**Hand-over after the customer visit: robot arm**

The customer builds industrial robots and sells them through cell integrators, who install and service them. They want a floor-mounted six-axis robot arm for press tending, part handling and laying sealant, about 300 a year.

What it has to do:

- Carry 30 kg, with a reach of 2,535 mm from the swivel axis to the wrist centre.
- Turn at 150, 140, 150, 250, 250 and 350°/s, counted from the floor up.
- Take 200 N m at roll, 200 N m at bend and 100 N m at twist.
- Swivel ±180°, bend ±125°, roll and twist ±360°.
- Reach 1 m into a press opening 300 mm square, tool off and wrist straight, and roll freely in there.
- Repeat a position within ±0.1 mm.
- Weigh no more than 750 kg, which is what the integrators' trucks lift.
- Body to IP54, wrist to IP67.
- If one of the three big axes runs away into its end of travel at full speed, the main structure must survive.

What it meets:

- Their standard floor plate: eight M20 anchors, 130 and 190 mm ahead of and behind the swivel axis and 200 mm to either side. Two 16 mm pins stand 205 mm ahead, 145 mm to either side.
- Tools to ISO 9409-1-100-6-M8.
- A separate control cabinet on 400 V three-phase, 8 kVA at most. Power, signals and air must plug in at the base.

The integrators want to change any motor on site without taking the arm apart. The arm must still know its position after a long shutdown, and must not lose it in routine service.

The customer is a machine builder with its own machine shop. Its lathe has no steady rest, and it can't finish gear teeth after hardening.

The designer's answer:

### What 30 kg at full reach asks of the joints

The shoulder axis stands 320 mm ahead of the swivel. The lower arm is 870 mm long, and the forearm runs 1,330 mm from a 200 mm offset: 320 + 870 + √(200² + 1,330²) = 2,535 mm. The flange lies 185 mm beyond the wrist centre.

With the arm level, the payload alone, held at the flange, loads the shoulder with 30 × 9.81 × 2.40 = 706 N m. The arm's own weight brings that to an estimated 2.7 kN m, and the elbow to 1.0 kN m. At the wrist, 200 N m is 30 kg held 0.68 m from the bend axis.

### Where the weight goes

| Question | Chosen | Alternative | Why it loses |
|---|---|---|---|
| Wrist motors | Behind the elbow | At the wrist | Moving three motors of 7.4 kg from 0.94 to 2.2 m adds about 270 N m, half of the shoulder drive's reserve; they would also need IP67 |
| Shoulder's gravity load | Held by the drive | Spring balancer | The drive holds 2.7 kN m already; a preloaded strut is one more thing to service |
| Lower arm | One leg, on the left | Fork | The forearm side, about 161 kg with the payload, hangs 122 mm off the elbow bearings: 190 N m of tilt at rest, against 3,900 allowed. A second leg would stand where the elbow motor lies |
| Swivel stop | Sliding dog | Fixed tooth | The turret's lug (half width about 25) would meet the tooth (15) 40 mm early, about 10° short each way |

### Six drives

Gears come first and a cycloidal reducer last, so each reducer divides the play ahead of it. Three 5.5 kW motors drive the main axes and three of 1.5 kW the wrist.

| Axis | Load, N m | Rated, N m | Ratio | Motor rpm / limit |
|---|---|---|---|---|
| Swivel | acceleration | 2,600 | 118 | 2,960 / 3,500 |
| Shoulder | 2,700 | 3,250 | 147.7 | 3,450 / 3,500 |
| Elbow | 1,000 | 1,600 | 121 | 3,030 / 3,500 |
| Roll | 200 | 300 | 84 | 3,500 / 5,000 |
| Bend | 210 | 220 | 93.5 | 3,900 / 5,000 |
| Twist | 100 | 100 | 75 | 4,380 / 5,000 |

The shoulder motor's 35 N m brake holds 35 × 147.7 = 5.2 kN m. The swivel motor stands 133 mm off centre, which frees the middle of its reducer for the cables.

The bend drive carries 200 N m of load and about 10 N m of the wrist's own weight, so it is rated for 220. Its reducer is listed for 260 N m and lasts (260 ÷ 220)^(10/3) = 1.7 times as long at 220. Even at the bend's full 2,125 rpm it thus reaches its listed life, if that is given for 1,220 rpm or more. The mitre pair ahead of it carries 220 ÷ 51 = 4.3 N m, or about 6 with losses, which is 255 N at its mean radius of 23.5 mm. That presses the flanks to 190 × 2.5 × √(2 × 255 ÷ (10 × 66)) = 420 MPa and bends the teeth to 255 ÷ (10 × 2.6 × 0.3) = 33 MPa. Case-hardened steel endures about 1,300 and 300 MPa without end.

### Three drives through one slim forearm

Three nested tubes, Ø56, Ø40 and Ø28, carry roll, bend and twist. The Ø28 tube is the slenderest. Over 1,057 mm between bearings it whirls at π² × 9.38 mm × 5,170 m/s ÷ L², about 4,100 rpm, and it turns at 3,000 at most, when roll and bend run too.

A mitre pair feeds the bend reducer. Twist goes through a mitre pair, three spur gears in the cheek of the wrist holder and a second mitre pair. The bend cover reaches furthest from the roll axis: 124 mm out at a radius of 49 mm, so the rolling wrist sweeps Ø267.

### Stopping a runaway

Each main axis ends on mild steel cups that fold and are then replaced. A large cup absorbs 79 kN × 38 mm = 3,000 J, against an estimated 2,850 J at the swivel and 2,450 J at the shoulder. A small one takes 40 kN × 30 mm = 1,200 J, against 1,100 J at the elbow. Swivel and elbow pass by under a tenth on estimates: these must be firmed up, or the cups enlarged, before release. The swivel's two cups ride on the dog, which slides 45 mm either way, so the lug passes 180° before a cup meets the base.

### Materials and processes at 300 a year

This volume pays for patterns and drill jigs, but not for dies.

| Pieces | Material | Process | What it asks of the shape |
|---|---|---|---|
| Base, turret, lower arm | Ductile iron, for the turret EN-GJS-500-14 | Sand cast, milled | 1.2° draft, 3 mm on machined faces |
| Elbow housing, forearm tube, wrist body, wrist holder | Aluminium A356 | Sand cast, machined | The same; light where the lever is long |
| Motor plate | 6061-T6 | Laser cut, milled | One flat plate |
| Bend cover, quill spacer | 6061-T6 | Turned; the spacer faced to length at assembly | Round steps |
| Gears, splined ends | 16MnCr5 | Turned, hobbed or broached; mitre teeth milled; case-hardened | Run-out for the tools |
| Drive tubes | S355 | Sawn, welded to their ends | Spigots 12 mm long |
| Tool flange, sleeves, bearing spacers, idler pin | C45 | Turned | Round steps |
| Crush cups | S235 | Turned | Bore and outside in one chucking |
| Swivel dog | 42CrMo4 | Milled | Reached from two sides |
| Covers, tray, guides, panel, gib | DC01, S235, S355 | Laser cut, guides bent | Flat |
| Gaskets | EPDM; NBR against grease | Laser cut | 2 mm sheet |
| Battery board | FR4 | Circuit board | 100 × 100 mm |

The forearm tube is about 860 mm long and the lathe has no steady. Each mouth therefore has a land for a plug that runs on the tailstock. Gear flanks must be ground, and mitre pairs lapped, outside the shop.

Motors, reducers, bearings, seals, sockets and the junction box are bought.

### Cables and sealing

Eight cables and an air line start at the rear panel. They lie in a loose turn under the base's deck, which takes up the swivel's twist, and rise through a Ø62 sleeve. Five go on to the lower arm, and four of those, the air line among them, to a junction box at the elbow. Grips hold them on both sides of each joint. No cable enters the wrist, which is closed by O-rings, lip seals and a gasket.

### Building and servicing it

1. Dog, swivel reducer and centre gear go into the base, then the turret and the swivel motor go on.
2. The shoulder reducer, its motor and the lower arm follow.
3. The elbow housing, forearm tube, nested shafts and motor plate are added. From the housing on, the forearm must be propped until the elbow motor is bolted in, because the elbow's brake only comes with it.
4. On the bench the wrist is shimmed and its quill spacer faced to length. It is then lowered onto the splines with the forearm upright.
5. The elbow's four motors, the harness and the covers finish it.

Each motor draws its pinion out through its own seat. The axis must be propped first, because its brake leaves with the motor, and is zeroed afterwards on a 6 mm pin or a two-pin gauge. Two cells keep the turn counts and are changed one at a time through a hatch.

### Check against the brief

| Target | Verdict |
|---|---|
| 30 kg | Holding torque met, at shoulder and elbow also with the payload 0.68 m from the bend axis, which adds about 150 N m. At peak torque the lower arm's waist sees 8.1 kN m ÷ 305 cm³ = 27 MPa, and the forearm tube near its root at most 4 kN m ÷ 69 cm³ = 58 MPa. Sand-cast A356 endures about 60 MPa even as T6, a temper that must still be specified, so the tube's load cycles have to be worked out, and its wall thickened if need be. Motion to be tested |
| Reach | Met, 2,535 mm |
| Speeds | Met by ratio; the shoulder motor has 50 rpm left. Under full load to be tested: raising it at 140°/s takes 6.6 kW from a 5.5 kW motor; its maker must confirm that peak at 3,450 rpm, or a larger one is needed |
| Wrist loads | Met on torque, twist with no reserve. At bend the weight of the wrist beyond the axis comes on top of the load: 200 + 10 = 210 N m, which a drive rated for 200 would miss. It is rated for 220, as that weight is only estimated. The tilt on the wrist reducers' own bearings is to be checked against limits that their makers must give, and tested |
| Ranges | Swivel met (the dog slides 45 mm and needs 40), roll and twist too (they have no stops). Bend to be tested: at 125° the holder's boss clears the wrist's neck by 88 × sin 55° − 42 − 28 = 2 mm, cast face to cast face; boss or neck must be milled if casting tolerances can use that up |
| 300 mm opening | Met, Ø267; the elbow housing lies 1,515 − 240 = 1,275 mm behind the flange |
| ±0.1 mm | To be tested. With 0.08 mm of play in each mesh, the swivel's two gear pairs allow 0.06 + 0.10 mm at full reach if the load reverses, so ±0.08 before the reducer's own play; if the whole passes ±0.1, the backlash must be cut |
| 750 kg | Met, about 650 kg |
| IP54, IP67 | To be tested; the orders for motors, sockets and wrist reducers must name these classes, and don't yet |
| 8 kVA | To be tested. Raising the full load at full speed takes 2.7 kN m × 2.44 rad/s = 6.6 kW, so only in bursts. With losses and other axes it can pass 8 kVA: the cabinet must cap the drives' joint power |
| Runaway | To be tested. The cup's first peak of 120 kN bends the turret's lug to 120 kN × 36 mm ÷ (44 × 48² ÷ 6 mm³) = 256 MPa, near the yield of common ductile iron. The turret is therefore cast in a stronger grade that still stretches, EN-GJS-500-14, which yields at about 390 MPa in this thickness; it may cost toughness in the cold, so the blow has to be tested there too. The stops of shoulder and elbow, and the reducers, have still to be worked out for it |
| Floor plate, tool face, supply at the base | Met: anchors at 130 and 190 by 200 mm, pins at 205 by 145; six M8 on Ø100; two sockets, one air port |
| Motor change | Met: gears of up to Ø62 pass Ø65 seals, Ø52 pinions Ø55 holes |
| Position kept | Met for a change of cells; how long a shutdown they last is to be worked out from the encoders' standby current, and tested |

The quill spacer has 0.05 mm of end room, while its chain of sizes may vary by an estimated ±0.14 mm. Turned straight to size, it could be 0.09 mm too long or leave 0.19 mm of play. It is therefore turned 0.3 mm overlong, and its rear end is faced at assembly to the depth measured between the quill's bearing and the roll reducer, less 0.05 mm. The model shows it as faced.

design.py (build123d, millimetres) builds the pieces and their assembly, and ends with product, the parts list, where each made piece names the folder of its shop programs. Its other words: bodies: what moves as one, the first standing still; joins: how the copies of a body hold; joints: a tree, each at 0 in the pose drawn; stops: copies that meet at the end of a range; loops: pins that close a linkage; couples: gears, screws, belts and cables; followers: pushed along until they touch; cables: drawn only; order: each copy with the way it comes from, and how far; show: about six seconds of the product at work; stands: false if it is held, hung or bolted down; mounted: what a wall, door or bench holds; pushed: stays until it is moved on; yearly: how many are made in a year; spec: the ratings, loads, sizes and flows of such a product; drives: what moves each axis; tools: tool points with their payload. Part 1 of 5:

FILE: design.py
"""HH030L: six-axis jointed arm, 30 kg payload, 2,535 mm reach."""
import functools
import math
from collections import namedtuple

from build123d import *


# ---------------------------------------------------------------- axes and pose
SHOULDER_X, SHOULDER_Z = 320, 480
ARM_LENGTH, ELBOW_OFFSET, FOREARM_LENGTH, FLANGE_X = 870, 200, 1330, 185
LEAN, RISE = 40, 35  # the lower arm leans back from upright, the forearm rises from level
STOCK, DRAFT = 3, 1.2  # on the cast faces that are machined; degrees on those that are drawn from the sand

ARM = Pos(SHOULDER_X, 0, SHOULDER_Z) * Rot(0, -LEAN, 0)
ELBOW = Pos((ARM * Pos(0, 0, ARM_LENGTH)).position) * Rot(0, -RISE, 0)
FOREARM = ELBOW * Pos(0, 0, ELBOW_OFFSET)
WRIST = FOREARM * Pos(FOREARM_LENGTH, 0, 0)
FLOOR = Location()

# ---------------------------------------------------------------- end stops
# About two degrees past each end of its range, a main axis meets a mild steel cup. The cup's pad takes a touch at jogging speed; in an overrun the cup folds up, and is then replaced.
# The large cup takes 3,000 J, at 79 kN over 38 mm: at full speed, load and reach the swivel brings 2,850 J and the shoulder 2,450, rotor and fall included.
# The small one takes 1,200 J, at 40 kN over 30 mm, of the elbow's 1,100. Their seats bear the first peak, 120 and 60 kN.
LARGE_CUP, SMALL_CUP, CUP_BORE, CUP_FLOOR, CUP_THREAD = (36, 59), (34, 46), 30, 4, (8, 12)  # outside diameter and height; the screw's size and reach
CUP_PAD = (34, 5, 6)  # diameter, height, length of its stem
# The swivel's cups ride on a dog that the turret's lug pushes along a trough, so that the axis passes 180 degrees both ways.
DOG_X, DOG_Z, DOG_TRAVEL, DOG_PLAY, DOG_CUP_Z = -242, 134, 45, 0.6, 24
DOG_SIDES, DOG_TOOTH, DOG_CHEEK, DOG_ROOT = (-41, 26), (-18, 15, 68), (-26, 36, 26), 8  # from the cups' axis; tooth and cheek: inner face, half length, height
GIB_SIZE, GIB_T, GIB_SCREW_X, GIB_SCREW_PITCH = (42, 136), 15, -54, 36
STOP_LUG, STOP_LUG_END = [(252, 22, 5), (208, 26, 5)], 182  # counter-clockwise; its whole section runs up into the plate and the bracket

# ---------------------------------------------------------------- base
FOOT, FOOT_FROM, FOOT_TOP, WAIST, RELIEF = 235, 110, 36, 215, 4
DRUM_R, DRUM_TOP, DECK = 203, 152, (110, 124)
BOX_BACK, BOX_HALF, BOX_TOP = -433, 180, 191
ANCHORS = [(sx * x, sy * 200, FOOT_TOP - 1) for x in (130, 190) for sx in (1, -1) for sy in (1, -1)]  # for M20
TRAY_D, TRAY_Z, TRAY_CIRCLE, TRAY_ANGLES = 368, 12, 352, (30, 150, 210, 330)  # the slack of the harness lies on it
PANEL_T, PANEL_HALF, PANEL_Z = 5, (168, 82), 97
PANEL_OPENING, GASKET_T, SQUEEZED = (288, 118, 12), 2, 1.6
PANEL_SCREWS = [(u, v) for u in (-157, -52, 52, 157) for v in (-70, 70)]
SOCKETS, SOCKET_FLANGE, SOCKET_CUTOUT, SOCKET_SCREWS = (-95, -25), (43, 113, 4), (35, 86), (32, 103)  # size 16B housings: power, encoders
AIR_PORT, AIR_D = (16, -44), 17
EARTH_STUD, STUD_FOOT, EARTH_SCREW, EARTH_D, LUG = (-134, -19), 0.8, (-217, -110, 77), 4.5, (11, 14, 1)  # lug: reach and height of its barrel, thickness
BOARD_AT, BOARD, BOARD_T, BOARD_SCREWS, BOARD_LIFT = (86, 0), (100, 100), 1.6, (88, 88), 20
HATCH, HATCH_OPENING, HATCH_SCREWS = (100, 90, 6), (84, 62, 4), (68, 76)  # the cells face it, and are changed with every plug left on
TUNNEL, TUNNEL_Z, TRANSIT_X, HARNESS_Z = (130, 78, 16), 61, (-215, -195), 50
POWER_D, WRIST_POWER_D, ENCODER_D, TRUNK_Y = 13, 9, 7, 10
TRUNK_CABLES = [(POWER_D, -7, -7), (POWER_D, 7, -7), (11, -7, 7), (8, 7, 7)]  # diameter, place in the bundle: elbow power, wrist power, encoders, air
ARM_EARTH_WIRE = (EARTH_D, 15, 3)  # runs with them as far as the lower arm
TURRET_CABLES = [(POWER_D, -7, -19), (POWER_D, 8, -19), (ENCODER_D, -21, -9), (ENCODER_D, 21, -9)]  # diameter, place in the sleeve
CELLS_AT, CELL_PEGS = ((-33, 26), (33, 26)), ((-6, -2.75), (6, -49.25))  # plus ends of the two AA holders, and their pegs from there
BOARD_PLUG_AT = {"cabinet": 30, "trunk": 10, "swivel": -10, "shoulder": -30}

# ---------------------------------------------------------------- turret
PLATE_R, PLATE = 220, (228, 270)
HUB_R, HUB_TOP, ROOF, GEAR_ROOM, TURRET_PARTING = 168, 335, (272, 300), 112, 231
SEAT_Z, SEAT_HALF, PEDESTAL_R = 412, 88, 52
CHEEK_R, CHEEK = 178, (50, 110)
BRACKET_Y, MOTOR_Y = -88, 20
SLEEVE_D, SLEEVE_BORE, SLEEVE_END, SLEEVE_SEAT, SLEEVE_COLLAR = 70, 62, 108, (72, 14), (78, 6)
TURRET_GUIDE = (0, 254, ROOF[1])  # outside the plane of the lower arm
EYE_BOLTS = [(x, y, PLATE[1] + 2) for x in (136, -136) for y in (152, -152)]  # for DIN 580 M16, to lift the folded robot: each eye turns 3.5 clear of the hub
# The seats of the cups that the lower arm's flanks meet, and the angle over level at which each points: against the flank's push and its drag together
SHOULDER_STOPS = (((60, 156, 339), 90), ((200, 156, 259.5), 24))

# ---------------------------------------------------------------- lower arm
ARM_HUB_R, ARM_HEAD_R, ARM_IN, ARM_IN_TOP, ARM_OUT, ARM_PARTING = 172, 127, 113, 146, 236, 180
ARM_WIDTHS = [(146, 100), (122, 180), (107, 260), (102, 350), (101, 520), (105, 690), (113, 770)]  # half width, station
ARM_WALL, OUTPUT_Y, ARM_WEB, ARM_PAD = 12, 180, 206, 237
HUB_COVERS = {"shoulder": (0, 300, 282, 264), "elbow": (ARM_LENGTH, 232, 216, 200)}  # station, outside, screws, opening
WINDOWS, WINDOW, WINDOW_COVER, WINDOW_SCREWS = (290, 600), (90, 120), (130, 160), (108, 132)
ARM_GUIDES = (185, 705)
INNER_PADS, FLANK_PADS, FLANK_PAD = ((-2, 119, 430), (-34, 100, 230)), ((698, 52), (601, 80)), (-103, 26, 150, 186)  # middles of the faces; station and length; middle and width in X, from and to in Y
ARM_EARTH, ARM_EYE = (82, ARM_PAD, 262), (0, 193, ARM_LENGTH + ARM_HEAD_R + 2)
COVER_T, GROMMET_HOLE, GUIDE_HEIGHT, GUIDE_WIDTH, GUIDE_FOOT, GUIDE_SCREWS = 3, 46, 56, 64, 30, 40

# ---------------------------------------------------------------- elbow housing and forearm
BOX_X, BOX_SIDE, BOX_FAR, BOX_BOTTOM, BOX_CREST = (130, 233), -100, 128, -88, 313
GEARBOX_X, GEARBOX_FROM, GEARBOX_FLOOR, TUBE_X = 145, 95, 228, 240
DISC_R, DISC_Y, ELBOW_SEAT_Y, ELBOW_PARTING = 143, 77, 104, 116
WING_Y, WING_BACK, WING_FLOOR, WING_TOP = 187, 177, 111, 275
ELBOW_GUIDE, ELBOW_EYE = (205, 180, WING_TOP), (218, 8, BOX_CREST + 10)
ELBOW_STOPS = (((178, 165, 238), 166), ((175, 165, 141), -76))  # seats and directions of the cups that meet the lower arm's pads
JUNCTION_AT, JUNCTION, PLUG_PITCH = (BOX_X[0], 67, 301), (120, 62, 90), 30  # on the motor plate, inboard of the lower arm
TUBE_END, TUBE_R, TUBE_WALL, ROOT_R, ROOT_T, COLLAR_R, COLLAR_T, COLLAR_FLAT = 1092, (61, 56), 7, 111, 22, 95, 28, 91
TUBE_SPIGOT, TUBE_MOUTHS, TUBE_CIRCLE, TUBE_PADS, TUBE_PAD_TOP = (100, 6), (66, 90), 160, (439, 542, 847), 75

# ---------------------------------------------------------------- wrist, from the wrist centre
ROLL_SEAT, ROLL_FACE = TUBE_END - FOREARM_LENGTH, -188
NECK_R, BARREL_R, BARREL_HALF, FORK_IN = 42, 52, 42, 45
RING_R, RING_Y, BEND_SEAT_Y = 86, -76, -68
HOLDER_HALF, HOLDER_X = 66, (102, 123)
CROSS_X, TRAIN_FLOOR, TRAIN_TOP, TRAIN_PORT, MITRE_PORT = 88, 57, 76, (24, 64), (112, -12)
TRAIN_SCREWS = [(-38, 0), (0, 38), (0, -38), (56, 33), (56, -33), (110, 28), (110, -28)]
TWIST_FACE, FLANGE_D, FLANGE_RECESS = 163, 125, (63, 6)  # ISO 9409-1-100-6-M8

# ---------------------------------------------------------------- mastering
# As drawn, every axis stands in its mastering pose: one 6 mm pin passes through a reamed hole in both links (at roll and twist, the two pins of a flat gauge).
MASTER_D, SWIVEL_MASTER, SHOULDER_MASTER, ELBOW_MASTER = 6, (72, -214), (170, -80), 156  # shoulder: radius, and angle on the arm; elbow: radius
ROLL_MASTERS, BEND_MASTER, TWIST_MASTERS = (-252, -172), -52, (112, 177)  # along the forearm, from the wrist centre
LINK_DOWEL, WRIST_DOWEL = (10, 24), (6, 16)  # each clocks a link on its reducer, half its length in either
# A dowel is pressed into one piece and stands in a slot of the other. The slot points at the pilot or the first dowel, which alone centres the pair
SLOT_LENGTHS, SLOT_PLAY, SLOT_LEAD = {10: 12, 6: 7}, 0.05, 0.3  # by the dowel's diameter; across it; chamfer of the mouth

# ---------------------------------------------------------------- drives
Motor = namedtuple("Motor", "frame flange body length cap pilot circle bolt shaft shoulder tip key screw")
MAIN_MOTOR = Motor(176, 18, 198, 235, 82, 114.3, 200, 12, 35, 6, 70, (10, 20.5), 8)
WRIST_MOTOR = Motor(100, 10, 178, 205, 76, 95, 115, 8, 19, 4, 34, (6, 12), 6)

# Two-stage cycloidal reducers. z = 0 is the case's seating face, face is the output's.
Cycloid = namedtuple("Cycloid", "flange_d flange_t circle bolt bolts pilot_d pilot body_d body out_d face out_circle out_bolt out_angles "
                                "bore pins pin_r disc module sun crank crank_angles eccentric post_r post_d race dowel")
SWIVEL_RV = Cycloid(396, 68, 368, 12, 16, 340, 18, 396, 68, 300, 82, 272, 16, (-30, -18, -6, 90, 102, 114, 198, 210, 222),
                    76, 60, 149, 16, 2, 60, 33, (40, 160, 280), 40, 100, 56, (292, 326, 17), (272, 6))
SHOULDER_RV = Cycloid(316, 24, 292, 12, 16, 268, 16, 268, 82, 244, 96, 200, 12, [a + b for a in (60, 180, 300) for b in (-24, -8, 8, 24)],
                      68, 40, 122, 22, 1.5, 18, 66, (0, 120, 240), 32, 80, 44, (218, 254, 18), (144, 60))
ELBOW_RV = Cycloid(270, 24, 248, 10, 12, 226, 16, 226, 62, 204, 76, 168, 12, [a + b for a in (60, 180, 300) for b in (-16, 0, 16)],
                   68, 40, 102, 14, 1.5, 18, 54, (0, 120, 240), 28, 66, 36, (182, 212, 15), (120, 60))
THROW, PIN_D, CRANK_GEAR_T, SWIVEL_CASE_GRIP = 1.5, 7, 14, 26
SHOULDER_SEAT_Y = OUTPUT_Y - SHOULDER_RV.face
SWIVEL_FACE = DRUM_TOP + SWIVEL_RV.face
ROLL_RATIO, BEND_RATIO, TWIST_RATIO = -36, 51, -50
ROLL_CIRCLE, ROLL_OUT_CIRCLE, ROLL_PILOT, ROLL_OUT_PILOT, ROLL_BORE = 160, 112, 140, 95, 48
BEND_CIRCLE, BEND_HUB_CIRCLE, BEND_HUB_ANGLES, BEND_COVER_CIRCLE = 128, 82, range(-150, 151, 30), 153
WRIST_PILOT, TWIST_SCREWS, TWIST_CIRCLE, TWIST_BOLTS, WRIST_MOTOR_SEAT = 64, 102, 48, 8, 4.5
ROLL_DOWEL, BEND_DOWEL, TWIST_DOWEL = (ROLL_OUT_CIRCLE, [0]), (BEND_HUB_CIRCLE, [15]), (76, [90])  # circle, angle

MODULE, BACKLASH = 2, 0.04
CENTRE_TEETH, SWIVEL_TEETH, PINION_TEETH, TRAIN_TEETH = 104, 29, 24, 22
SWIVEL_MOTOR_Y = -MODULE * (CENTRE_TEETH + SWIVEL_TEETH) / 2
SOCKET_D, INPUT_END, PINION_BEARING, ROLL_PINION_BEARING = 65, 160, 106, 226  # bearings: from the swivel motor's face, and along the forearm
PINION_RELIEF = (80, 3)  # diameter and depth under the swivel pinion's bearing: only its outer ring meets the shoulder, and the grease passes
# Wrist drive: wheel teeth, motor's direction from the forearm axis, teeth from and to, hub, bearing and its place, lip seal, tube (outside, wall), spline (module, teeth)
Stage = namedtuple("Stage", "teeth angle rim hub bearing seat seal tube spline")
ROLL_STAGE = Stage(56, 128.7, (200, 218), 82, "6912", 234, (60, 75, 8), (56, 2), (1, 56))
BEND_STAGE = Stage(44, 222.7, (171, 187), 60, "6909", 196, (45, 60, 7), (40, 2), (1, 36))
TWIST_STAGE = Stage(36, 0, (150, 163), 0, "6906", 166, (30, 42, 7), (28, 1.5), (0.8, 18))
SEAL_GAP, WELD_NECK, WELD_SPIGOT, WELD_PLAY, SPRING_T = 5, 17, 12, 0.1, 3  # bearing to seal, seal to weld, lap in a tube and its play, a wave spring as fitted
Mitre = namedtuple("Mitre", "module teeth face back")
BEND_MITRE, TWIST_MITRE = Mitre(3, 18, 10, 33), Mitre(2.5, 14, 7, 21)
STUB, SHIM = 0.85, 0.5  # a shim behind each mitre gear, picked from 0.3 to 0.7, sets its mesh; the quills' rings are picked to suit
MITRE_SEAT, MITRE_END, CROWN_D, CROWN_END = 26, 69, 17, 89
BEND_QUILL_END, TWIST_QUILL_END = 116, 164
# Pilot bores are H7, and are gauged on the machine. At shoulder and elbow, those of motor and reducer are finished in one set-up: concentric within 0.03.
HOT_TIGHT, TIGHT, SNUG, K5 = 0.06, 0.04, 0.025, 0.01  # on a shaft: press fits in aluminium or shrunk, in steel and on 12 mm; bearing seat
G5, SLIP, PLAY, N7 = -0.01, 0.02, 0.03, -0.02  # on a shaft: a journal that slides into its bearing, a cartridge, a sliding fit. On a bore: for a bearing that no pair of shoulders holds (half on small ones)
BIG_KEY, SMALL_KEY = (5, 16), (3, 10)  # DIN 6885: section, length
KEY_DEPTH = {5: 3, 3: 1.8}
BEARINGS = {"6817": (85, 110, 13), "6813": (65, 85, 10), "6912": (60, 85, 13), "6909": (45, 68, 12), "6906": (30, 47, 9), "6908": (40, 62, 12), "6808": (40, 52, 7),
            "6804": (20, 32, 7), "6803": (17, 26, 5), "6903": (17, 30, 7), "6901": (12, 24, 6), "51100": (10, 24, 9)}
INPUT_SEAL, SLEEVE_SEAL, SUPPORT_SEAL, TWIST_QUILL_SEAL, SEAL_DEPTH = (SOCKET_D, 90, 10), (SLEEVE_D, 90, 10), (40, 52, 5), (17, 28, 6), 18
CLIPS = {40: (37.5, 1.85), 17: (16.2, 1.1), 24: (25.2, 1.3)}  # diameter and width of the retaining rings' grooves, to DIN 471 and 472
GROOVES = {1.5: (2.1, 1.15), 2: (3, 1.5), 3: (4, 2.3)}  # width and depth for an O-ring's cord: squeezed 20 to 25%
FACE_RINGS = {"Root": (185, 3), "Roll face": (130, 3), "Bend face": (92, 2), "Twist face": (76, 3), "Bend cover": (142, 2), "Flange": (31, 2), "Wrist motor": (91, 2)}  # bore, cord
ROUND_RINGS = {"Spacer": (59, 2), "Cross sleeve": (37.5, 1.5), "Bend spline": (36, 1.5), "Bend nose": (32.5, 3.5), "Twist spline": (14, 1.5)}
# Two cone-point screws bear on the inner flank of a vee round each cross sleeve: they draw its collar down, and press it to one side of its bore.
SLEEVE_VEE, SET_SCREW, SET_SCREW_OFF, SET_SCREW_ANGLES = (32.5, 1.6, 1.5), (6, 12, 1.5), 0.3, ((60, -60), (120, -120))  # vee: place, floor, depth; screw: size, length, tip
WEEP = (8, 54, 77)  # width, length, and its middle's distance from the motor's axis
PORT_D, PORT_PITCH, PORT_THREAD, PORT_PASSAGE = 10, 1, 12, 8

PITCH = {3: 0.5, 4: 0.7, 5: 0.8, 6: 1, 8: 1.25, 10: 1.5, 12: 1.75, 16: 2, 20: 2.5}
CLEAR = {3: 3.4, 4: 4.5, 5: 5.5, 6: 6.6, 8: 9, 10: 11, 12: 13.5, 16: 17.5}
SINK = {4: 8, 5: 10, 6: 11, 8: 15, 10: 18, 12: 20, 16: 26}
HEAD = {3: 5.5, 4: 7, 5: 8.5, 6: 10, 8: 13, 10: 16, 12: 18, 16: 24}
DRILL_POINT, PILOT_D = 140, 6.6  # pilot holes take the screws that hold a casting on the machine

# ================================================================ features
WAYS = {"+X": Vector(1, 0, 0), "-X": Vector(-1, 0, 0), "+Y": Vector(0, 1, 0), "-Y": Vector(0, -1, 0), "+Z": Vector(0, 0, 1), "-Z": Vector(0, 0, -1)}


def cos(degrees):
    return math.cos(math.radians(degrees))


def sin(degrees):
    return math.sin(math.radians(degrees))


def toward(up):
    return WAYS[up] if isinstance(up, str) else up


def facing(up, point=(0, 0, 0)):
    """The plane through a point that looks the way of up."""
    return Plane(origin=point, x_dir=WAYS["+Y" if up[1] == "X" else "+X"] if isinstance(up, str) else None, z_dir=toward(up))


def spot(axis, u, v, h):
    """The point at h along an axis; u and v are the other two coordinates, in order."""
    return {"X": (h, u, v), "Y": (u, h, v), "Z": (u, v, h)}[axis]


def spaced(count, first=0):
    return [first + 360 * k / count for k in range(count)]


def ring(axis, h, d, angles, at=(0, 0)):
    """Points of a bolt circle."""
    return [spot(axis, at[0] + d / 2 * cos(a), at[1] + d / 2 * sin(a), h) for a in angles]


def corners(width, height, r=0, at=(0, 0)):
    return [(at[0] + su * width / 2, at[1] + sv * height / 2, r) for su, sv in ((1, 1), (-1, 1), (-1, -1), (1, -1))]


def octagon(half, cut, r=0, at=(0, 0)):
    quarter = [(half, half - cut), (half - cut, half)]
    return [(at[0] + u * cos(a) - v * sin(a), at[1] + u * sin(a) + v * cos(a), r) for a in spaced(4) for u, v in quarter]


def both_sides(points):
    """An outline from its half on the positive side of its first axis."""
    return [*points, *[(p[0], -p[1], *p[2:]) for p in reversed(points)]]


def outline(points, place):
    """A face through corners (u, v) or (u, v, radius); place turns each into a point."""
    face = Face(Wire.make_polygon([place(*p[:2]) for p in points]))
    for p in points:
        if len(p) > 2 and p[2]:
            face = face.fillet_2d(p[2], [face.vertices().sort_by_distance(place(*p[:2]))[0]])
    return face


def slab(axis, start, end, points, draft=0, edge=0, mode=Mode.ADD):
    """Extrudes an outline from start to end along an axis; it narrows by draft, and its far edge is rounded."""
    way = WAYS[("+" if end > start else "-") + axis]
    face = outline(points, lambda u, v: spot(axis, u, v, start))
    with BuildPart(mode=Mode.PRIVATE) as prism:
        extrude(face if face.normal_at().dot(way) > 0 else -face, abs(end - start), dir=way, taper=draft)
        if edge:
            fillet(prism.faces().sort_by(Axis((0, 0, 0), way))[-1].edges(), edge)
    add(prism.part, mode=mode)


def parted(axis, parting, ends, points, edge=0):
    """A block that is drafted both ways from the parting of its mould."""
    for end in ends:
        slab(axis, parting, end, points, DRAFT, edge if abs(end - parting) > edge else 0)


def lean(depth):
    """What the draft takes over a depth."""
    return round(depth * math.tan(math.radians(DRAFT)), 1)


def end_draft(axis, at, way, r, keep=0):
    """Drafts the end face of a round casting that is parted along its axis, at z = 0; a boss of radius keep stays on it."""
    with BuildPart(mode=Mode.PRIVATE) as wedge:
        slab("Y" if axis == "X" else "X", -r, r, [(at, -r), (at + way * lean(r), 0), (at, r), (at + way * 12, r), (at + way * 12, -r)])
        if keep:
            drum(axis, at - 20, at + 20, 2 * keep, mode=Mode.SUBTRACT)
    add(wedge.part, mode=Mode.SUBTRACT)


def turned(axis, profile, at=(0, 0), mode=Mode.ADD):
    """Revolves a profile of (radius, height) corners about an axis."""
    revolve(outline(profile, lambda r, h: spot(axis, at[0] + r, at[1], h)), Axis(spot(axis, *at, 0), WAYS["+" + axis]), mode=mode)


def drum(axis, start, end, d, at=(0, 0), bore=0, edge=0, mode=Mode.ADD):
    turned(axis, [(bore / 2, start), (d / 2, start), (d / 2, end, edge), (bore / 2, end)], at, mode)


def walk(steps):
    """The corners of (diameter, from, to) steps; a gap between two steps is a taper."""
    return list(dict.fromkeys((d / 2, z) for d, a, b in steps for z in (a, b)))


def stepped(outside, inside=(), lead=0.5):
    """The profile of a turned piece from steps in rising order, with a lead-in on each outer corner."""
    points = walk(outside) + (walk(inside)[::-1] or [(0, outside[-1][2]), (0, outside[0][1])])
    points = [p for p, q in zip(points, points[1:] + points[:1]) if p != q]
    profile = []
    for before, p, after in zip(points[-1:] + points[:-1], points, points[1:] + points[:1]):
        a, b = Vector(*before) - Vector(*p), Vector(*after) - Vector(*p)
        if p[0] > 4.5 and b.cross(a).Z > 0 and min(a.length, b.length) > 2 * lead and abs(a.dot(b)) < 1e-6:
            profile += [tuple(Vector(*p) + e.normalized() * lead)[:2] for e in (a, b)]
        else:
            profile.append(p)
    return profile


# What is machined on a piece. up: the side that the tool comes from.
Holes = namedtuple("Holes", "name up points d depth kind rise fine", defaults=("drill", 0, 0))  # kind: drill, flat, tap or ream; rise: metal above the points; fine: a fine pitch
Seat = namedtuple("Seat", "name up floor d rise lead core", defaults=(0, 0))  # a round face or bore; lead: the height of its chamfered mouth; core: what stays in its middle
Pad = namedtuple("Pad", "name up floor size rise r")  # a face or pocket with corners of radius r
Slot = namedtuple("Slot", "name up floor size rise along")  # round-ended, with a chamfered mouth; size: width and length


def tapped(name, up, points, size, reach):
    """Holes for screws that enter by reach."""
    return Holes(name, up, points, size, reach + 2 * PITCH[size], "tap")


def sunk(name, up, points, size, grip, rise):
    """Clearance holes under counterbores; the points lie under the heads."""
    return [Holes(name + " counterbores", up, points, SINK[size], 0, "flat", rise), Holes(name, up, points, CLEAR[size], grip + 1)]


def reamed(name, up, points, d, depth):
    """Holes for a pin that enters by depth."""
    return Holes(name, up, points, d, depth + 1, "ream")


def dowel_slot(name, up, mouth, centre, dowel, depth=0):
    """A slot that points at a centre; with no depth, it takes half the dowel's length."""
    d, depth = dowel[0], depth or dowel[1] / 2 + 1
    return Slot(name + " slot", up, tuple(Vector(mouth) - WAYS[up] * depth), (d + SLOT_PLAY, SLOT_LENGTHS[d]), depth, (Vector(mouth) - Vector(centre)).normalized())


def cup_seats(stops, draft=0):
    """The planes on which crush cups stand; a seat that stays as cast is drafted toward +Y."""
    return [Plane(origin=at, x_dir=(sin(a), 0, -cos(a)), z_dir=(cos(a) * cos(draft), sin(draft), sin(a) * cos(draft))) for at, a in stops]


def on_seat(seat, *points):
    """Corners of a side view, from their places across and over a cup's seat."""
    return [(p.X, p.Z, r) for u, w, r in points for p in [seat.from_local_coords((u, 0, w))]]


def cup_holes(seats):
    return [tapped("Cup screw", seat.z_dir, [tuple(seat.origin)], *CUP_THREAD) for seat in seats]


def set_screw_point(n, angle, r):
    """At a radius on the axis of one of the screws that hold cross sleeve n."""
    return (n * CROSS_X + r * cos(angle), SLEEVE_VEE[0] - SET_SCREW_OFF, r * sin(angle))


def set_screw_holes(n, outside):
    """Threads through the wall round a cross sleeve, from the foot of a clearance hole where the wall is thick."""
    mouth = min(outside, 34)
    return [cut for a in SET_SCREW_ANGLES[n] for up in [Vector(cos(a), 0, sin(a))]
            for cut in [Holes("Way of the set screw", up, [set_screw_point(n, a, outside)], CLEAR[SET_SCREW[0]], outside - mouth)] * (outside > mouth)
            + [tapped("Set screw", up, [set_screw_point(n, a, mouth)], SET_SCREW[0], mouth - 19)]]


def grease_ports(ports):
    """Taps for taper plugs, each with its passage to a gear room; a port is its side, its mouth and the passage's length."""
    return [cut for up, mouth, length in ports for cut in (Holes("Grease passage", up, [mouth], PORT_PASSAGE, length), Holes("Grease port", up, [mouth], PORT_D, PORT_THREAD, "tap", fine=PORT_PITCH))]


def ring_groove(name, up, face):
    """The groove of one of the face rings."""
    bore, cord = FACE_RINGS[name]
    width, depth = GROOVES[cord]
    return Seat(name + " groove", up, tuple(Vector(face) - WAYS[up] * depth), bore + cord + width, depth + 0.5, core=bore + cord - width)


def lead_in(up, mouth, d):
    """The chamfer of a bore that is cut from its other end."""
    return Seat("Lead-in", up, tuple(Vector(mouth) - WAYS[up] * 5), d, 5.5, 5)


def drilled(holes):
    """Diameter and depth of the drill that opens these holes."""
    if holes.kind == "tap":
        pitch = holes.fine or PITCH[holes.d]
        return round(holes.d - pitch, 2), holes.depth + 2 * pitch
    return (holes.d - 0.3, holes.depth + 1) if holes.kind == "ream" else (holes.d, holes.depth)


def machine(cuts):
    """Takes the seats, pads and holes out of the piece in hand."""
    tools = []
    for cut in cuts:
        with BuildPart(mode=Mode.PRIVATE) as tool:
            if isinstance(cut, Pad):
                slab("Z", 0, cut.rise, corners(*cut.size, cut.r))
            elif isinstance(cut, Slot):
                with BuildSketch():
                    SlotOverall(*cut.size[::-1], rotation=facing(cut.up).x_dir.get_signed_angle(cut.along, WAYS[cut.up]))
                extrude(amount=cut.rise - SLOT_LEAD)
                extrude(tool.faces().sort_by(Axis.Z)[-1], 2 * SLOT_LEAD, taper=-45)
            elif isinstance(cut, Seat):
                r, mouth = cut.d / 2, [(cut.d / 2, cut.lead - 0.8), (cut.d / 2 + 0.8, cut.lead), (cut.d / 2, cut.lead + 0.01)] * bool(cut.lead)
                turned("Z", [(cut.core / 2, 0), (r, 0), *mouth, (r, cut.rise), (cut.core / 2, cut.rise)])
            else:
                d, depth = drilled(cut)
                tip = 0 if cut.kind == "flat" else d / 2 / math.tan(math.radians(DRILL_POINT / 2))
                below = [(d / 2, -cut.depth), (d / 2, -depth)] * (d != cut.d)
                turned("Z", [(0, cut.rise + 0.5), (cut.d / 2, cut.rise + 0.5), (cut.d / 2, -cut.depth), *below, (0, -depth - tip)])
        tools += [tool.solid().moved(facing(cut.up, p).location) for p in (cut.points if isinstance(cut, Holes) else [cut.floor])]
    add(tools, mode=Mode.SUBTRACT)


def involute(module, teeth, radius, backlash):
    """Half the angle, in radians, that a 20 degree tooth takes at a radius."""
    pitch = module * teeth / 2
    roll = lambda r: math.tan(a := math.acos(min(1, pitch * cos(20) / r))) - a
    return (math.pi * module / 2 - backlash) / (2 * pitch) + roll(pitch) - roll(radius)


def spur_teeth(module, teeth, start, end, mode=Mode.SUBTRACT):
    """Cuts the gaps of a spur gear whose first tooth points along X."""
    pitch = module * teeth / 2
    root, tip = pitch - 1.25 * module, pitch + module
    foot = max(root, pitch * cos(20))
    radii = [foot + (tip + 0.2 - foot) * t for t in (0, 0.15, 0.5, 1)]
    side = lambda r, way: Vector(r, 0, start).rotate(Axis.Z, way * math.degrees(math.pi / teeth - involute(module, teeth, r, BACKLASH)))
    flanks = [Edge.make_spline([side(r, way) for r in radii]) for way in (1, -1)]
    floor = [side(r, way) for r, way in [(foot, 1), *[(root, 1), (root, -1)] * (root < foot), (foot, -1)]]
    mouth = [side(radii[-1], 1), Vector(tip + 2, 0, start), side(radii[-1], -1)]
    gap = Face(Wire([*flanks, *[Edge.make_line(a, b) for run in (floor, mouth) for a, b in zip(run, run[1:])]]))
    with PolarLocations(0, teeth, 180 / teeth):
        add(Solid.extrude(gap, (0, 0, end - start)), mode=mode)


def spline_bore(module, teeth):
    """The corners of the broached bore that takes a hobbed spline whose first tooth points along X."""
    radii = [module * (teeth / 2 + height) for height in (-0.9, -0.45, 0, 0.55, 1.15)]
    flank = [(r, math.degrees(involute(module, teeth, r, 0))) for r in radii]
    return [(r * cos(a + way * half), r * sin(a + way * half)) for a in spaced(teeth) for way in (-1, 1) for r, half in flank[::-way]]


def spline_minor(module, teeth):
    return module * (teeth - 2) + 0.1


def mitre_point(gear, cone, height):
    """Radius and distance from the apex of a mitre gear's point: cone is its share of the cone distance, height its heel's height over the pitch cone."""
    r = gear.module * gear.teeth / 2
    return (round(cone * (r + height * sin(45)), 2), round(cone * (r - height * cos(45)), 2))


def mitre_toe(gear):
    return 1 - gear.face / (gear.module * gear.teeth / 2 / sin(45))


def mitre_rim(gear, shoulder, seat):
    """The blank of a mitre gear whose apex is the origin, from the tip of its toe round to the shank's shoulder."""
    heel = mitre_point(gear, 1, STUB * gear.module)
    back = min(gear.back, sum(heel) - shoulder / 2)
    return [mitre_point(gear, mitre_toe(gear), STUB * gear.module), heel, *dict.fromkeys([(round(sum(heel) - back, 2), back), (shoulder / 2, back)]), (shoulder / 2, seat)]


def mitre_gap(gear):
    """The corners of one gap at the heel, round from one tip to the other; the gap lies on X."""
    teeth, r = gear.teeth / cos(45), gear.module * gear.teeth / 2
    pitch = gear.module * teeth / 2
    flank = []
    for height in (STUB + 0.15, 0.6, 0.3, 0, -0.25, -0.5, -STUB - 0.2):
        radius = pitch + height * gear.module
        angle = math.pi / teeth - involute(gear.module, teeth, radius, BACKLASH)
        h = radius * math.cos(angle) - pitch
        flank.append(Vector(r + h * sin(45), radius * math.sin(angle), r - h * cos(45)))
    return [*flank, *[Vector(p.X, -p.Y, p.Z) for p in reversed(flank)]]


MITRE_RUN = (0.5, 1.1)


def mitre_teeth(gear):
    """Cuts straight teeth that run to the apex; the first tooth points along X."""
    gap = Solid.make_loft([Wire.make_polygon([p * share for p in mitre_gap(gear)]) for share in MITRE_RUN], ruled=True)
    with PolarLocations(0, gear.teeth, 180 / gear.teeth):
        add(gap, mode=Mode.SUBTRACT)


def keyway(width, to, start, end, mode=Mode.SUBTRACT):
    """A keyway along Z, on the side of +X."""
    slab("Z", start, end, corners(to, width, at=(to / 2, 0)), mode=mode)


def key_top(d, key):
    return d / 2 + key[0] - KEY_DEPTH[key[0]] + 0.3


def key_seat(d, key, middle):
    return Pad("Key seat", "+X", (d / 2 - KEY_DEPTH[key[0]], 0, middle), key, 6, key[0] / 2)


def slots(seats):
    """Cuts round-ended slots that run along Z."""
    for seat in seats:
        with BuildSketch(facing(seat.up, seat.floor), mode=Mode.PRIVATE) as shape:
            SlotOverall(seat.size[1], seat.size[0], rotation=90)
        extrude(shape.sketch, seat.rise, dir=WAYS[seat.up], mode=Mode.SUBTRACT)


def motor_bolts(axis, h, motor, at=(0, 0)):
    return ring(axis, h, motor.circle, spaced(4, 45), at)


def case_bolts(axis, h, unit, at=(0, 0)):
    return ring(axis, h, unit.circle, spaced(unit.bolts, 180 / unit.bolts), at)


def output_dowel(axis, h, unit, at=(0, 0)):
    return ring(axis, h, unit.dowel[0], unit.dowel[1:], at)


def motor_seat(name, up, face, weep):
    """Pilot and lip seal of a main motor, and the slot by which grease that passes the lip runs out into view, and not into the motor."""
    under = lambda depth, out=0: tuple(Vector(face) - WAYS[up] * depth + WAYS[weep] * out)
    return [Seat(name + " pilot", up, under(5), MAIN_MOTOR.pilot, 10, 5), Seat(name + " seal", up, under(SEAL_DEPTH), INPUT_SEAL[1], SEAL_DEPTH + 5, SEAL_DEPTH - 5),
            Pad(name + " weep", up, under(5, WEEP[2]), WEEP[:2], 10, 3)]


def guide_screws(frame):
    return [tuple((frame * Pos(u, -GUIDE_FOOT + 10, 0)).position) for u in (-GUIDE_SCREWS / 2, GUIDE_SCREWS / 2)]


# ================================================================ castings
TROUGH_AT = (DOG_X + sum(DOG_SIDES) / 2, 0)
TROUGH = (DOG_SIDES[1] - DOG_SIDES[0] + 2 * DOG_PLAY, 2 * (DOG_TRAVEL + DOG_TOOTH[1] + LARGE_CUP[1] + CUP_PAD[1]))
GIB_AT = (DOG_X + DOG_CHEEK[0] - GIB_SIZE[0] / 2, 0, DOG_Z + DOG_CHEEK[2] + DOG_PLAY)
GIB_SCREWS = [(DOG_X + GIB_SCREW_X, (k - 1.5) * GIB_SCREW_PITCH, GIB_AT[2]) for k in range(4)]
GIB_PAD = Pad("Gib seat", "+Z", (GIB_AT[0] + 4, *GIB_AT[1:]), (GIB_SIZE[0] + 12, GIB_SIZE[1] + 20), BOX_TOP - GIB_AT[2] + 1, 10)
TROUGH_PAD = Pad("Trough", "+Z", (*TROUGH_AT, DOG_Z), TROUGH, BOX_TOP - DOG_Z + 1, 10)
TRAY_SCREWS, SIDE_PAD_TOP = ring("Z", TRAY_Z, TRAY_CIRCLE, TRAY_ANGLES), 131


@functools.cache
def base_casting():
    with BuildPart() as base:
        front = [(WAIST, 85, 10), (FOOT, FOOT_FROM, 10), (FOOT, FOOT, 24), (FOOT_FROM, FOOT, 6), (85, WAIST - 3)]
        rear = [(-85, WAIST - 3), (-FOOT_FROM, FOOT, 6), (-212, FOOT, 10), (-224, 216, 8), (-284, 208, 12), (-312, 170)]
        slab("Z", RELIEF, FOOT_TOP, both_sides(front + rear), draft=DRAFT, edge=4)
        for x, half in ((172, 110), (-160, 90)):
            for y in (174, -174):
                slab("Z", RELIEF, -STOCK, corners(half, 110, 22, (x, y)), draft=3)
        turned("Z", [(0, RELIEF), (DRUM_R - 1 + lean(DRUM_TOP), RELIEF), (DRUM_R - 1, DRUM_TOP + STOCK), (0, DRUM_TOP + STOCK)])
        slab("Z", RELIEF, SIDE_PAD_TOP, corners(163, 453, 5), draft=DRAFT, edge=2)
        # connector box
        with BuildPart(mode=Mode.PRIVATE) as box:
            slab("Z", RELIEF, BOX_TOP, both_sides([(-120, 152), (-203, 152, 20), (-303, BOX_HALF + 1, 30), (BOX_BACK - 6, BOX_HALF + 1, 10)]), draft=DRAFT, edge=5)
            slab("Y", -200, 200, [(-289, 194), (-203, 134), (-100, 134), (-100, 194)], mode=Mode.SUBTRACT)
        add(box.part)
        slab("Z", RELIEF, 115, corners(26, 2 * BOX_HALF + 14, 6, (BOX_BACK + 17, 0)), draft=DRAFT, edge=3)
        # the dog's trough in the valley behind the drum: its kerb and its end walls
        slab("Z", DOG_Z - 4, DRUM_TOP - 2, corners(94, TROUGH[1] + 24, 6, (20 - DRUM_R, 0)), DRAFT, edge=2)
        for side in (1, -1):
            slab("Z", DOG_Z - 4, STOP_LUG_END - 4, corners(TROUGH[0] + 14, 26, 6, (TROUGH_AT[0], side * (TROUGH[1] / 2 + 7))), DRAFT, edge=3)
        for pad in (TROUGH_PAD, GIB_PAD):
            slab("Z", BOX_TOP + 2, pad.floor[2] + STOCK, corners(pad.size[0] - 4, pad.size[1] - 4, pad.r, pad.floor[:2]), DRAFT, mode=Mode.SUBTRACT)
        # rooms, ribs and the way of the harness
        with BuildPart(mode=Mode.PRIVATE) as room:
            turned("Z", [(0, -10), (DRUM_R - 14, -10), (DRUM_R - 14 - lean(DECK[0]), DECK[0], 8), (0, DECK[0])])
            for a in (0, 60, 120, 240, 300):
                slab("Z", DECK[0] + 1, 84, [(r * cos(a) - t * sin(a), r * sin(a) + t * cos(a)) for r, t in ((55, -7), (200, -7), (200, 7), (55, 7))], DRAFT, mode=Mode.SUBTRACT)
            for x, y, _ in TRAY_SCREWS:
                slab("Z", DECK[0] + 1, TRAY_Z, corners(30, 30, 12, (1.02 * x, 1.02 * y)), DRAFT, mode=Mode.SUBTRACT)
            drum("Z", DECK[0] + 1, DECK[0] - 8, 120, edge=4, mode=Mode.SUBTRACT)
            drum("Z", 90, DRUM_TOP, SLEEVE_D + 6)
            turned("Z", [(0, DECK[1]), (SWIVEL_RV.pilot_d / 2 - STOCK - 2, DECK[1], 5), (SWIVEL_RV.pilot_d / 2 - STOCK - 1, DRUM_TOP + 10), (0, DRUM_TOP + 10)])
            with BuildPart(mode=Mode.PRIVATE) as inside:
                slab("Z", 16, BOX_TOP - 13, both_sides([(-217, 140, 10), (-303, 165, 20), (BOX_BACK + 12, 165, 6)]), edge=5)
                slab("Y", -200, 200, [(-297, 181), (-295, 120, 10), (-100, 120), (-100, 181)], mode=Mode.SUBTRACT)
                slab("Z", BOX_TOP, DOG_Z - 10, corners(80, GIB_SIZE[1] + 44, 12, (GIB_AT[0] + 4, 0)), edge=6, mode=Mode.SUBTRACT)
            add(inside.part)
            slab("X", -230, -160, corners(*TUNNEL, (0, TUNNEL_Z)))
            slab("X", BOX_BACK + 20, BOX_BACK - 20, corners(*PANEL_OPENING, (0, PANEL_Z)))
        add(room.part, mode=Mode.SUBTRACT)
    return base.part


BASE_PORTS = [("+Y", (0, 224, DECK[1] - 2), 78)]  # drain of the swivel reducer
BASE_CUTS = [
    *[Pad("Feet", "-Z", (0, y, 0), (660, 130), 6, 31.5) for y in (174, -174)],
    Seat("Reducer face", "+Z", (0, 0, DRUM_TOP), 2 * DRUM_R + 12, 6),
    Seat("Reducer pilot", "+Z", (0, 0, DRUM_TOP - SWIVEL_RV.pilot - 2), SWIVEL_RV.pilot_d, 26, SWIVEL_RV.pilot + 2),
    Seat("Seal boss", "+Z", (0, 0, DECK[1] - 1), 110, 4),
    Seat("Sleeve seal", "+Z", (0, 0, DECK[1] - 11), SLEEVE_SEAL[1], 14, 10),
    tapped("Reducer bolts", "+Z", case_bolts("Z", DRUM_TOP, SWIVEL_RV), 12, 19),
    *[Seat("Anchor face", "+Z", p, 40, 3) for p in ANCHORS],
    Holes("Anchors", "-Z", [(x, y, 0) for x, y, _ in ANCHORS], 22, FOOT_TOP + 1),
    Holes("Floor pins", "-Z", [(205, y, 0) for y in (145, -145)], 16, FOOT_TOP + 1, "ream"),
    GIB_PAD, TROUGH_PAD,
    tapped("Gib screws", "+Z", GIB_SCREWS, 12, 20),
    Pad("Panel face", "-X", (BOX_BACK, 0, PANEL_Z), (520, 230), 8, 31.5),
    tapped("Panel screws", "-X", [(BOX_BACK, u, PANEL_Z + v) for u, v in PANEL_SCREWS], 6, 9.5),
    tapped("Earth screw", "-X", [EARTH_SCREW], 6, 9.5),
    tapped("Tray screws", "-Z", TRAY_SCREWS, 6, 9),
    reamed("Mastering pin", "+Z", [(*SWIVEL_MASTER, SIDE_PAD_TOP)], MASTER_D, 12),
    *grease_ports(BASE_PORTS),
]


def make_base():
    with BuildPart() as base:
        add(base_casting())
        machine(BASE_CUTS)
    return base.part


SHOULDER_AT, SWIVEL_MOTOR_AT = (SHOULDER_X, SHOULDER_Z), (0, SWIVEL_MOTOR_Y)
SHOULDER_CUPS = cup_seats(SHOULDER_STOPS)
PEDESTAL_PORT = ("-X", (-SEAT_HALF - 2, SWIVEL_MOTOR_Y, SEAT_Z - SEAL_DEPTH - 6), 52)  # just under the lip seal: the swivel's grease goes in here, and down through the pinion's bearing

@functools.cache
def turret_casting():
    with BuildPart() as turret:
        turned("Z", [(0, PLATE[0]), (PLATE_R - 2, PLATE[0]), (PLATE_R, TURRET_PARTING), (PLATE_R - 1, PLATE[1] - 6), (PLATE_R - 6, PLATE[1]), (HUB_R + 1.5, PLATE[1], 5), (HUB_R, HUB_TOP, 4), (0, HUB_TOP)])
        # tabs, pads, and the lug that meets the dog
        for side in (1, -1):
            parted("Z", TURRET_PARTING, (PLATE[0] - 1, 245), corners(62, 80, 4, (87, side * 182)), edge=2)
            parted("Z", TURRET_PARTING, (PLATE[0] - 1, 245), corners(70, 96, 4, (-155, side * 162)), edge=2)
        slab("Z", TURRET_PARTING, PLATE[1] - 2, corners(52, 20, 4, (0, -PLATE_R + 8)), DRAFT, edge=2)
        slab("Z", TURRET_PARTING, PLATE[1] + 1, corners(58, 50, 4, (190, -95)), DRAFT, edge=2)
        parted("Z", TURRET_PARTING, (STOP_LUG_END, PLATE[0] + 22), both_sides(STOP_LUG), edge=3)
        for x, y, z in EYE_BOLTS:
            turned("Z", [(0, TURRET_PARTING), (20, TURRET_PARTING), (19, z + STOCK), (0, z + STOCK)], (x, y))
        # pedestal and seat of the swivel motor, on its stepped rib
        turned("Z", [(0, PLATE[1] - 20), (PEDESTAL_R, PLATE[1] - 20), (PEDESTAL_R, 370, 20), (66, 388), (66, SEAT_Z - 10), (0, SEAT_Z - 10)], SWIVEL_MOTOR_AT)
        slab("Z", SEAT_Z - 18, SEAT_Z + STOCK, octagon(SEAT_HALF + 1.5, 14, 4, SWIVEL_MOTOR_AT), DRAFT)
        slab("Y", SWIVEL_MOTOR_Y - 30, SWIVEL_MOTOR_Y - SEAT_HALF + 1, [(-70, 398), (-58, 386, 4), (-40, 386, 3), (-26, 375, 8), (26, 375, 8), (40, 386, 3), (58, 386, 4), (70, 398)], edge=2)
        drum("X", -PEDESTAL_R, PEDESTAL_PORT[1][0], 22, PEDESTAL_PORT[1][1:], edge=1)
        drum("Z", PLATE[1] - 5, 300, 22, (-18, SWIVEL_MOTOR_Y - PEDESTAL_R + 5), edge=9)
        slab("Z", HUB_TOP - 40, SEAT_Z - 12, corners(40, 14, 4, (50, SWIVEL_MOTOR_Y + 18)))
        # bracket: post, shelf and strut, round an open pocket
        with BuildPart(mode=Mode.PRIVATE) as bracket:
            side_view = [(96, TURRET_PARTING), (251, TURRET_PARTING, 20), (406, 349), (406, 364), (145, 364, 4), (145, SEAT_Z, 6), (68, SEAT_Z), (68, SEAT_Z - 20), (96, SEAT_Z - 20, 4)]
            slab("Y", CHEEK[0] + 10, BRACKET_Y, side_view, draft=1, edge=2)
            slab("Z", 200, 420, [(276, BRACKET_Y - 1), (410, 6), (440, 6), (440, BRACKET_Y - 1)], mode=Mode.SUBTRACT)
            slab("Y", BRACKET_Y - 5, CHEEK[0] + 2, [(60, PLATE[1] - 1), (274, PLATE[1] - 1, 10), (354, 345, 19), (60, 345)], draft=1, mode=Mode.SUBTRACT)
            slab("Z", 365, 420, [(60, -48), (200, -48), (200, 70), (60, 70)], mode=Mode.SUBTRACT)
        add(bracket.part)
        # shoulder cheek on its web
        turned("Y", [(0, CHEEK[0]), (CHEEK_R - 0.6, CHEEK[0], 5), (CHEEK_R, sum(CHEEK) / 2), (CHEEK_R - 0.6, CHEEK[1], 3), (0, CHEEK[1])], SHOULDER_AT)
        parted("Y", sum(CHEEK) / 2, (CHEEK[0] + 2, 96), [(70, PLATE[0] + 6), (252, PLATE[0] + 6, 20), (400, 345), (200, 560), (130, 420), (70, 400, 10)], edge=4)
        slab("Y", CHEEK[0] + 5, 4, octagon(128, 46, 10, SHOULDER_AT), draft=2, edge=3)
        slab("Y", 0, MOTOR_Y + 4, octagon(113, 38, 10, SHOULDER_AT), draft=2, mode=Mode.SUBTRACT)
        slab("Y", MOTOR_Y + 6, MOTOR_Y - STOCK, octagon(100, 26, 8, SHOULDER_AT), draft=2)
        slab("Y", CHEEK[0] + 5, 7, corners(24, 46, 5, (SHOULDER_X + 128, SHOULDER_Z + 10)), DRAFT, edge=3)
        slab("Y", 80, CHEEK[0] + 8, corners(120, 70, 4, (SHOULDER_X - 57, SHOULDER_Z + 154)), DRAFT, edge=3)
        for x, z in ((SHOULDER_X - 92, SHOULDER_Z + 189), (SHOULDER_X + 3, SHOULDER_Z + 182)):
            slab("Y", 80, CHEEK[0] + 16, corners(18, 14, 4, (x, z)), DRAFT, edge=2)
        slab("Y", 76, CHEEK[1] - 1, [(246, 244, 4), (358, 247, 4), (340, 312), (280, 312)], DRAFT, edge=3)
        # seats of the two crush cups and of the cable guide
        (rear, forward), half = SHOULDER_CUPS, LARGE_CUP[0] / 2 + 6
        turned("Z", [(0, PLATE[1] - 10), (half + 6, PLATE[1] - 10), (half + 1, rear.origin.Z + STOCK), (0, rear.origin.Z + STOCK)], tuple(rear.origin)[:2])
        slab("Y", 90, forward.origin.Y + half, [*on_seat(forward, (half, 0, 2), (-half, 0, 2)), (166, PLATE[1] - 2, 10), (120, PLATE[1] - 2), (120, PLATE[0] + 1), (forward.origin.X, PLATE[0] + 1, 3)], edge=1.5)
        slab("Z", TURRET_PARTING, PLATE[1] + 12, corners(22, 80, 4, (0, HUB_R + 30)), DRAFT, edge=3)
        slab("Z", TURRET_PARTING, TURRET_GUIDE[2] + STOCK, corners(GUIDE_WIDTH + 4, 34, 8, (0, TURRET_GUIDE[1] - 14)), DRAFT)
        # rooms
        turned("Z", [(0, PLATE[0] - 5), (GEAR_ROOM + 1, PLATE[0] - 5), (GEAR_ROOM, ROOF[0], 4), (0, ROOF[0])], mode=Mode.SUBTRACT)
        drum("Z", ROOF[0] - 5, HUB_TOP, SLEEVE_D - 2 * STOCK - 2, mode=Mode.SUBTRACT)
        with BuildPart(mode=Mode.PRIVATE) as well:
            turned("Z", [(0, ROOF[1] + STOCK), (HUB_R - 17, ROOF[1] + STOCK, 6), (HUB_R - 16, HUB_TOP + 5), (0, HUB_TOP + 5)])
            drum("Z", ROOF[1], HUB_TOP + 10, 2 * PEDESTAL_R + 2, SWIVEL_MOTOR_AT, mode=Mode.SUBTRACT)
            slab("Z", ROOF[1], HUB_TOP + 10, corners(160, 120, 10, (122, 105)), DRAFT, mode=Mode.SUBTRACT)
            slab("Z", ROOF[1], HUB_TOP + 10, corners(46, 60, 6, (50, SWIVEL_MOTOR_Y - 4)), mode=Mode.SUBTRACT)
        add(well.part, mode=Mode.SUBTRACT)
        # the rib that arches from the rim of the shoulder motor's recess down to the hub
        slab("Y", 32, 14, [(208, 566), (206, 580), (165, 575, 20), (100, 542, 40), (62, 512, 20), (62, ROOF[1]), (84, ROOF[1]), (84, 500, 20), (112, 522, 20), (172, 552, 20), (204, 554)], edge=2)
        turned("Z", [(0, 242), (36, 242, 2), (36, SEAT_Z - PINION_BEARING - 8), (40, SEAT_Z - PINION_BEARING - 4), (40, SEAT_Z + 10), (0, SEAT_Z + 10)], SWIVEL_MOTOR_AT, Mode.SUBTRACT)
        turned("Y", [(0, 0), (36, 0), (36, 44, 3), (82, 44, 8), (82, 58, 4), (SHOULDER_RV.pilot_d / 2 - 4, 58, 4), (SHOULDER_RV.pilot_d / 2 - 4, SHOULDER_SEAT_Y + STOCK),
                     (SHOULDER_RV.flange_d / 2 - 2, SHOULDER_SEAT_Y + STOCK), (SHOULDER_RV.flange_d / 2 - 2, CHEEK[1] + 1), (0, CHEEK[1] + 1)], SHOULDER_AT, Mode.SUBTRACT)
    return turret.part


TURRET_GUIDE_AT = Pos(TURRET_GUIDE) * Pos(0, -COVER_T / 2, 0)
TURRET_BOLTS = ring("Z", ROOF[1], SWIVEL_RV.out_circle, SWIVEL_RV.out_angles)
TURRET_PORTS = [("+Z", (-85, 45, ROOF[1] + STOCK), 33), ("-X", (SHOULDER_X - CHEEK_R, 63, SHOULDER_Z), 52)]  # swivel reducer, shoulder reducer
CENTRE_SEAT = BEARINGS["6817"][2] + SPRING_T
PINION_SEAT_Z = SEAT_Z - PINION_BEARING - BEARINGS["6813"][2]
CHEEK_PILOTS = Holes("Pilots", "-Y", motor_bolts("Y", MOTOR_Y - STOCK, MAIN_MOTOR, SHOULDER_AT), PILOT_D, 43)
SHOULDER_MOTOR_SEAT = motor_seat("Shoulder motor", "-Y", (SHOULDER_X, MOTOR_Y, SHOULDER_Z), "-Z")
TURRET_CUTS = [
    Seat("Carrier pilot", "-Z", (0, 0, SWIVEL_FACE), SWIVEL_RV.out_d, 10, SWIVEL_FACE - PLATE[0]),
    Seat("Centre gear bearing", "-Z", (0, 0, ROOF[0] + CENTRE_SEAT), BEARINGS["6817"][1], CENTRE_SEAT + 3, CENTRE_SEAT),
    Seat("Sleeve seat", "-Z", (0, 0, ROOF[1] + STOCK + 1), SLEEVE_SEAT[0], 20, ROOF[1] + STOCK + 1 - ROOF[0] - CENTRE_SEAT),
    dowel_slot("Carrier dowel", "-Z", *output_dowel("Z", SWIVEL_FACE, SWIVEL_RV), (0, 0, SWIVEL_FACE), LINK_DOWEL),
    reamed("Swivel mastering pin", "-Z", [(*SWIVEL_MASTER, PLATE[0] - 1)], MASTER_D, 19),
    Seat("Motor face", "+Z", (*SWIVEL_MOTOR_AT, SEAT_Z), 244, 6),
    *motor_seat("Swivel motor", "+Z", (*SWIVEL_MOTOR_AT, SEAT_Z), "+Y"),
    Seat("Way of the pinion's bearing, relieved", "+Z", (*SWIVEL_MOTOR_AT, SEAT_Z - PINION_BEARING), BEARINGS["6813"][1] + 1, PINION_BEARING),
    Seat("Pinion bearing", "+Z", (*SWIVEL_MOTOR_AT, PINION_SEAT_Z), BEARINGS["6813"][1] + N7, BEARINGS["6813"][2] + 1),
    Seat("Bearing relief", "+Z", (*SWIVEL_MOTOR_AT, PINION_SEAT_Z - PINION_RELIEF[1]), PINION_RELIEF[0], PINION_RELIEF[1] + 1),
    tapped("Swivel motor bolts", "+Z", motor_bolts("Z", SEAT_Z, MAIN_MOTOR, SWIVEL_MOTOR_AT), 12, 18.5),
    Seat("Sleeve face", "+Z", (0, 0, ROOF[1]), SLEEVE_COLLAR[0] + 3, 6),
    Holes("Carrier bolt faces", "+Z", TURRET_BOLTS, SINK[16], 0, "flat", SEAT_Z + STOCK - ROOF[1]),
    Holes("Carrier bolts", "+Z", TURRET_BOLTS, CLEAR[16], ROOF[1] - SWIVEL_FACE + 1),
    *grease_ports([*TURRET_PORTS, PEDESTAL_PORT]),
    Pad("Guide seat", "+Z", (0, TURRET_GUIDE[1] - 14, TURRET_GUIDE[2]), (92, 56), 6, 10),
    tapped("Guide screws", "+Z", guide_screws(TURRET_GUIDE_AT), 6, 9),
    Seat("Cup seat", "+Z", SHOULDER_STOPS[0][0], LARGE_CUP[0] + 20, 6),
    *cup_holes(SHOULDER_CUPS),
    Holes("Eye bolt faces", "+Z", EYE_BOLTS, 42, 0, "flat", 5),
    tapped("Eye bolts", "+Z", EYE_BOLTS, 16, 27),
    Pad("Shoulder motor face", "-Y", (SHOULDER_X, MOTOR_Y, SHOULDER_Z), (184, 184), 6, 10),
    *SHOULDER_MOTOR_SEAT,
    tapped("Shoulder motor bolts", "-Y", motor_bolts("Y", MOTOR_Y, MAIN_MOTOR, SHOULDER_AT), 12, 17),
    Seat("Reducer face", "+Y", (SHOULDER_X, SHOULDER_SEAT_Y, SHOULDER_Z), SHOULDER_RV.flange_d + 3, 30),
    Seat("Reducer pilot", "+Y", (SHOULDER_X, SHOULDER_SEAT_Y - SHOULDER_RV.pilot - 2, SHOULDER_Z), SHOULDER_RV.pilot_d, 24, SHOULDER_RV.pilot + 2),
    tapped("Reducer bolts", "+Y", case_bolts("Y", SHOULDER_SEAT_Y, SHOULDER_RV, SHOULDER_AT), 12, 16),
    reamed("Shoulder mastering pin", "+Y", ring("Y", CHEEK[1], 2 * SHOULDER_MASTER[0], [SHOULDER_MASTER[1] + LEAN], SHOULDER_AT), MASTER_D, CHEEK[1] - CHEEK[0]),
]


def make_turret():
    with BuildPart() as turret:
        add(turret_casting())
        machine([*TURRET_CUTS, CHEEK_PILOTS])
    return turret.part


def arm_outline(y, inset):
    """The lower arm seen along its axes: two hubs and the waisted flanks between them."""
    low, high, leave, meet = ARM_HUB_R - inset, ARM_HEAD_R - inset, 19, -10
    flank = [(low * cos(leave), low * sin(leave)), *[(w - inset, z) for w, z in ARM_WIDTHS], (high * cos(meet), ARM_LENGTH + high * sin(meet))]
    sides = [Edge.make_spline([Vector(s * x, y, z) for x, z in flank], [Vector(-s * sin(a), 0, cos(a)) for a in (leave, meet)]) for s in (1, -1)]
    ends = [Edge.make_three_point_arc((x, y, z), (0, y, crown), (-x, y, z)) for (x, z), crown in ((flank[0], -low), (flank[-1], ARM_LENGTH + high))]
    return Wire([*sides, *ends])


def arm_inner_face(offset):
    """All that lies inboard of the arm's inner face, which sweeps outward to pass the elbow housing."""
    low, high = ARM_IN + offset, ARM_IN_TOP + offset
    points = [Vector(-200, y, z) for y, z in ((high, 620), (high, 1100), (60, 1100), (60, -200), (low, -200), (low, 215))]
    sweep = Edge.make_spline([points[-1], points[0]], [Vector(0, 0, 1)] * 2)
    return Solid.extrude(Face(Wire([sweep, *[Edge.make_line(a, b) for a, b in zip(points, points[1:])]])), (400, 0, 0))


ARM_GUIDES_AT = [facing("+Y", (0, ARM_PAD, z)).location * Rot(0, 0, turn) for z, turn in zip(ARM_GUIDES, (180, 0))]
ARM_ROOM = (185, 735)
ARM_MASTERS = [*ring("Y", ARM_IN, 2 * SHOULDER_MASTER[0], [SHOULDER_MASTER[1]]), *ring("Y", ARM_IN_TOP, 2 * ELBOW_MASTER, [RISE - LEAN - 90], (0, ARM_LENGTH))]
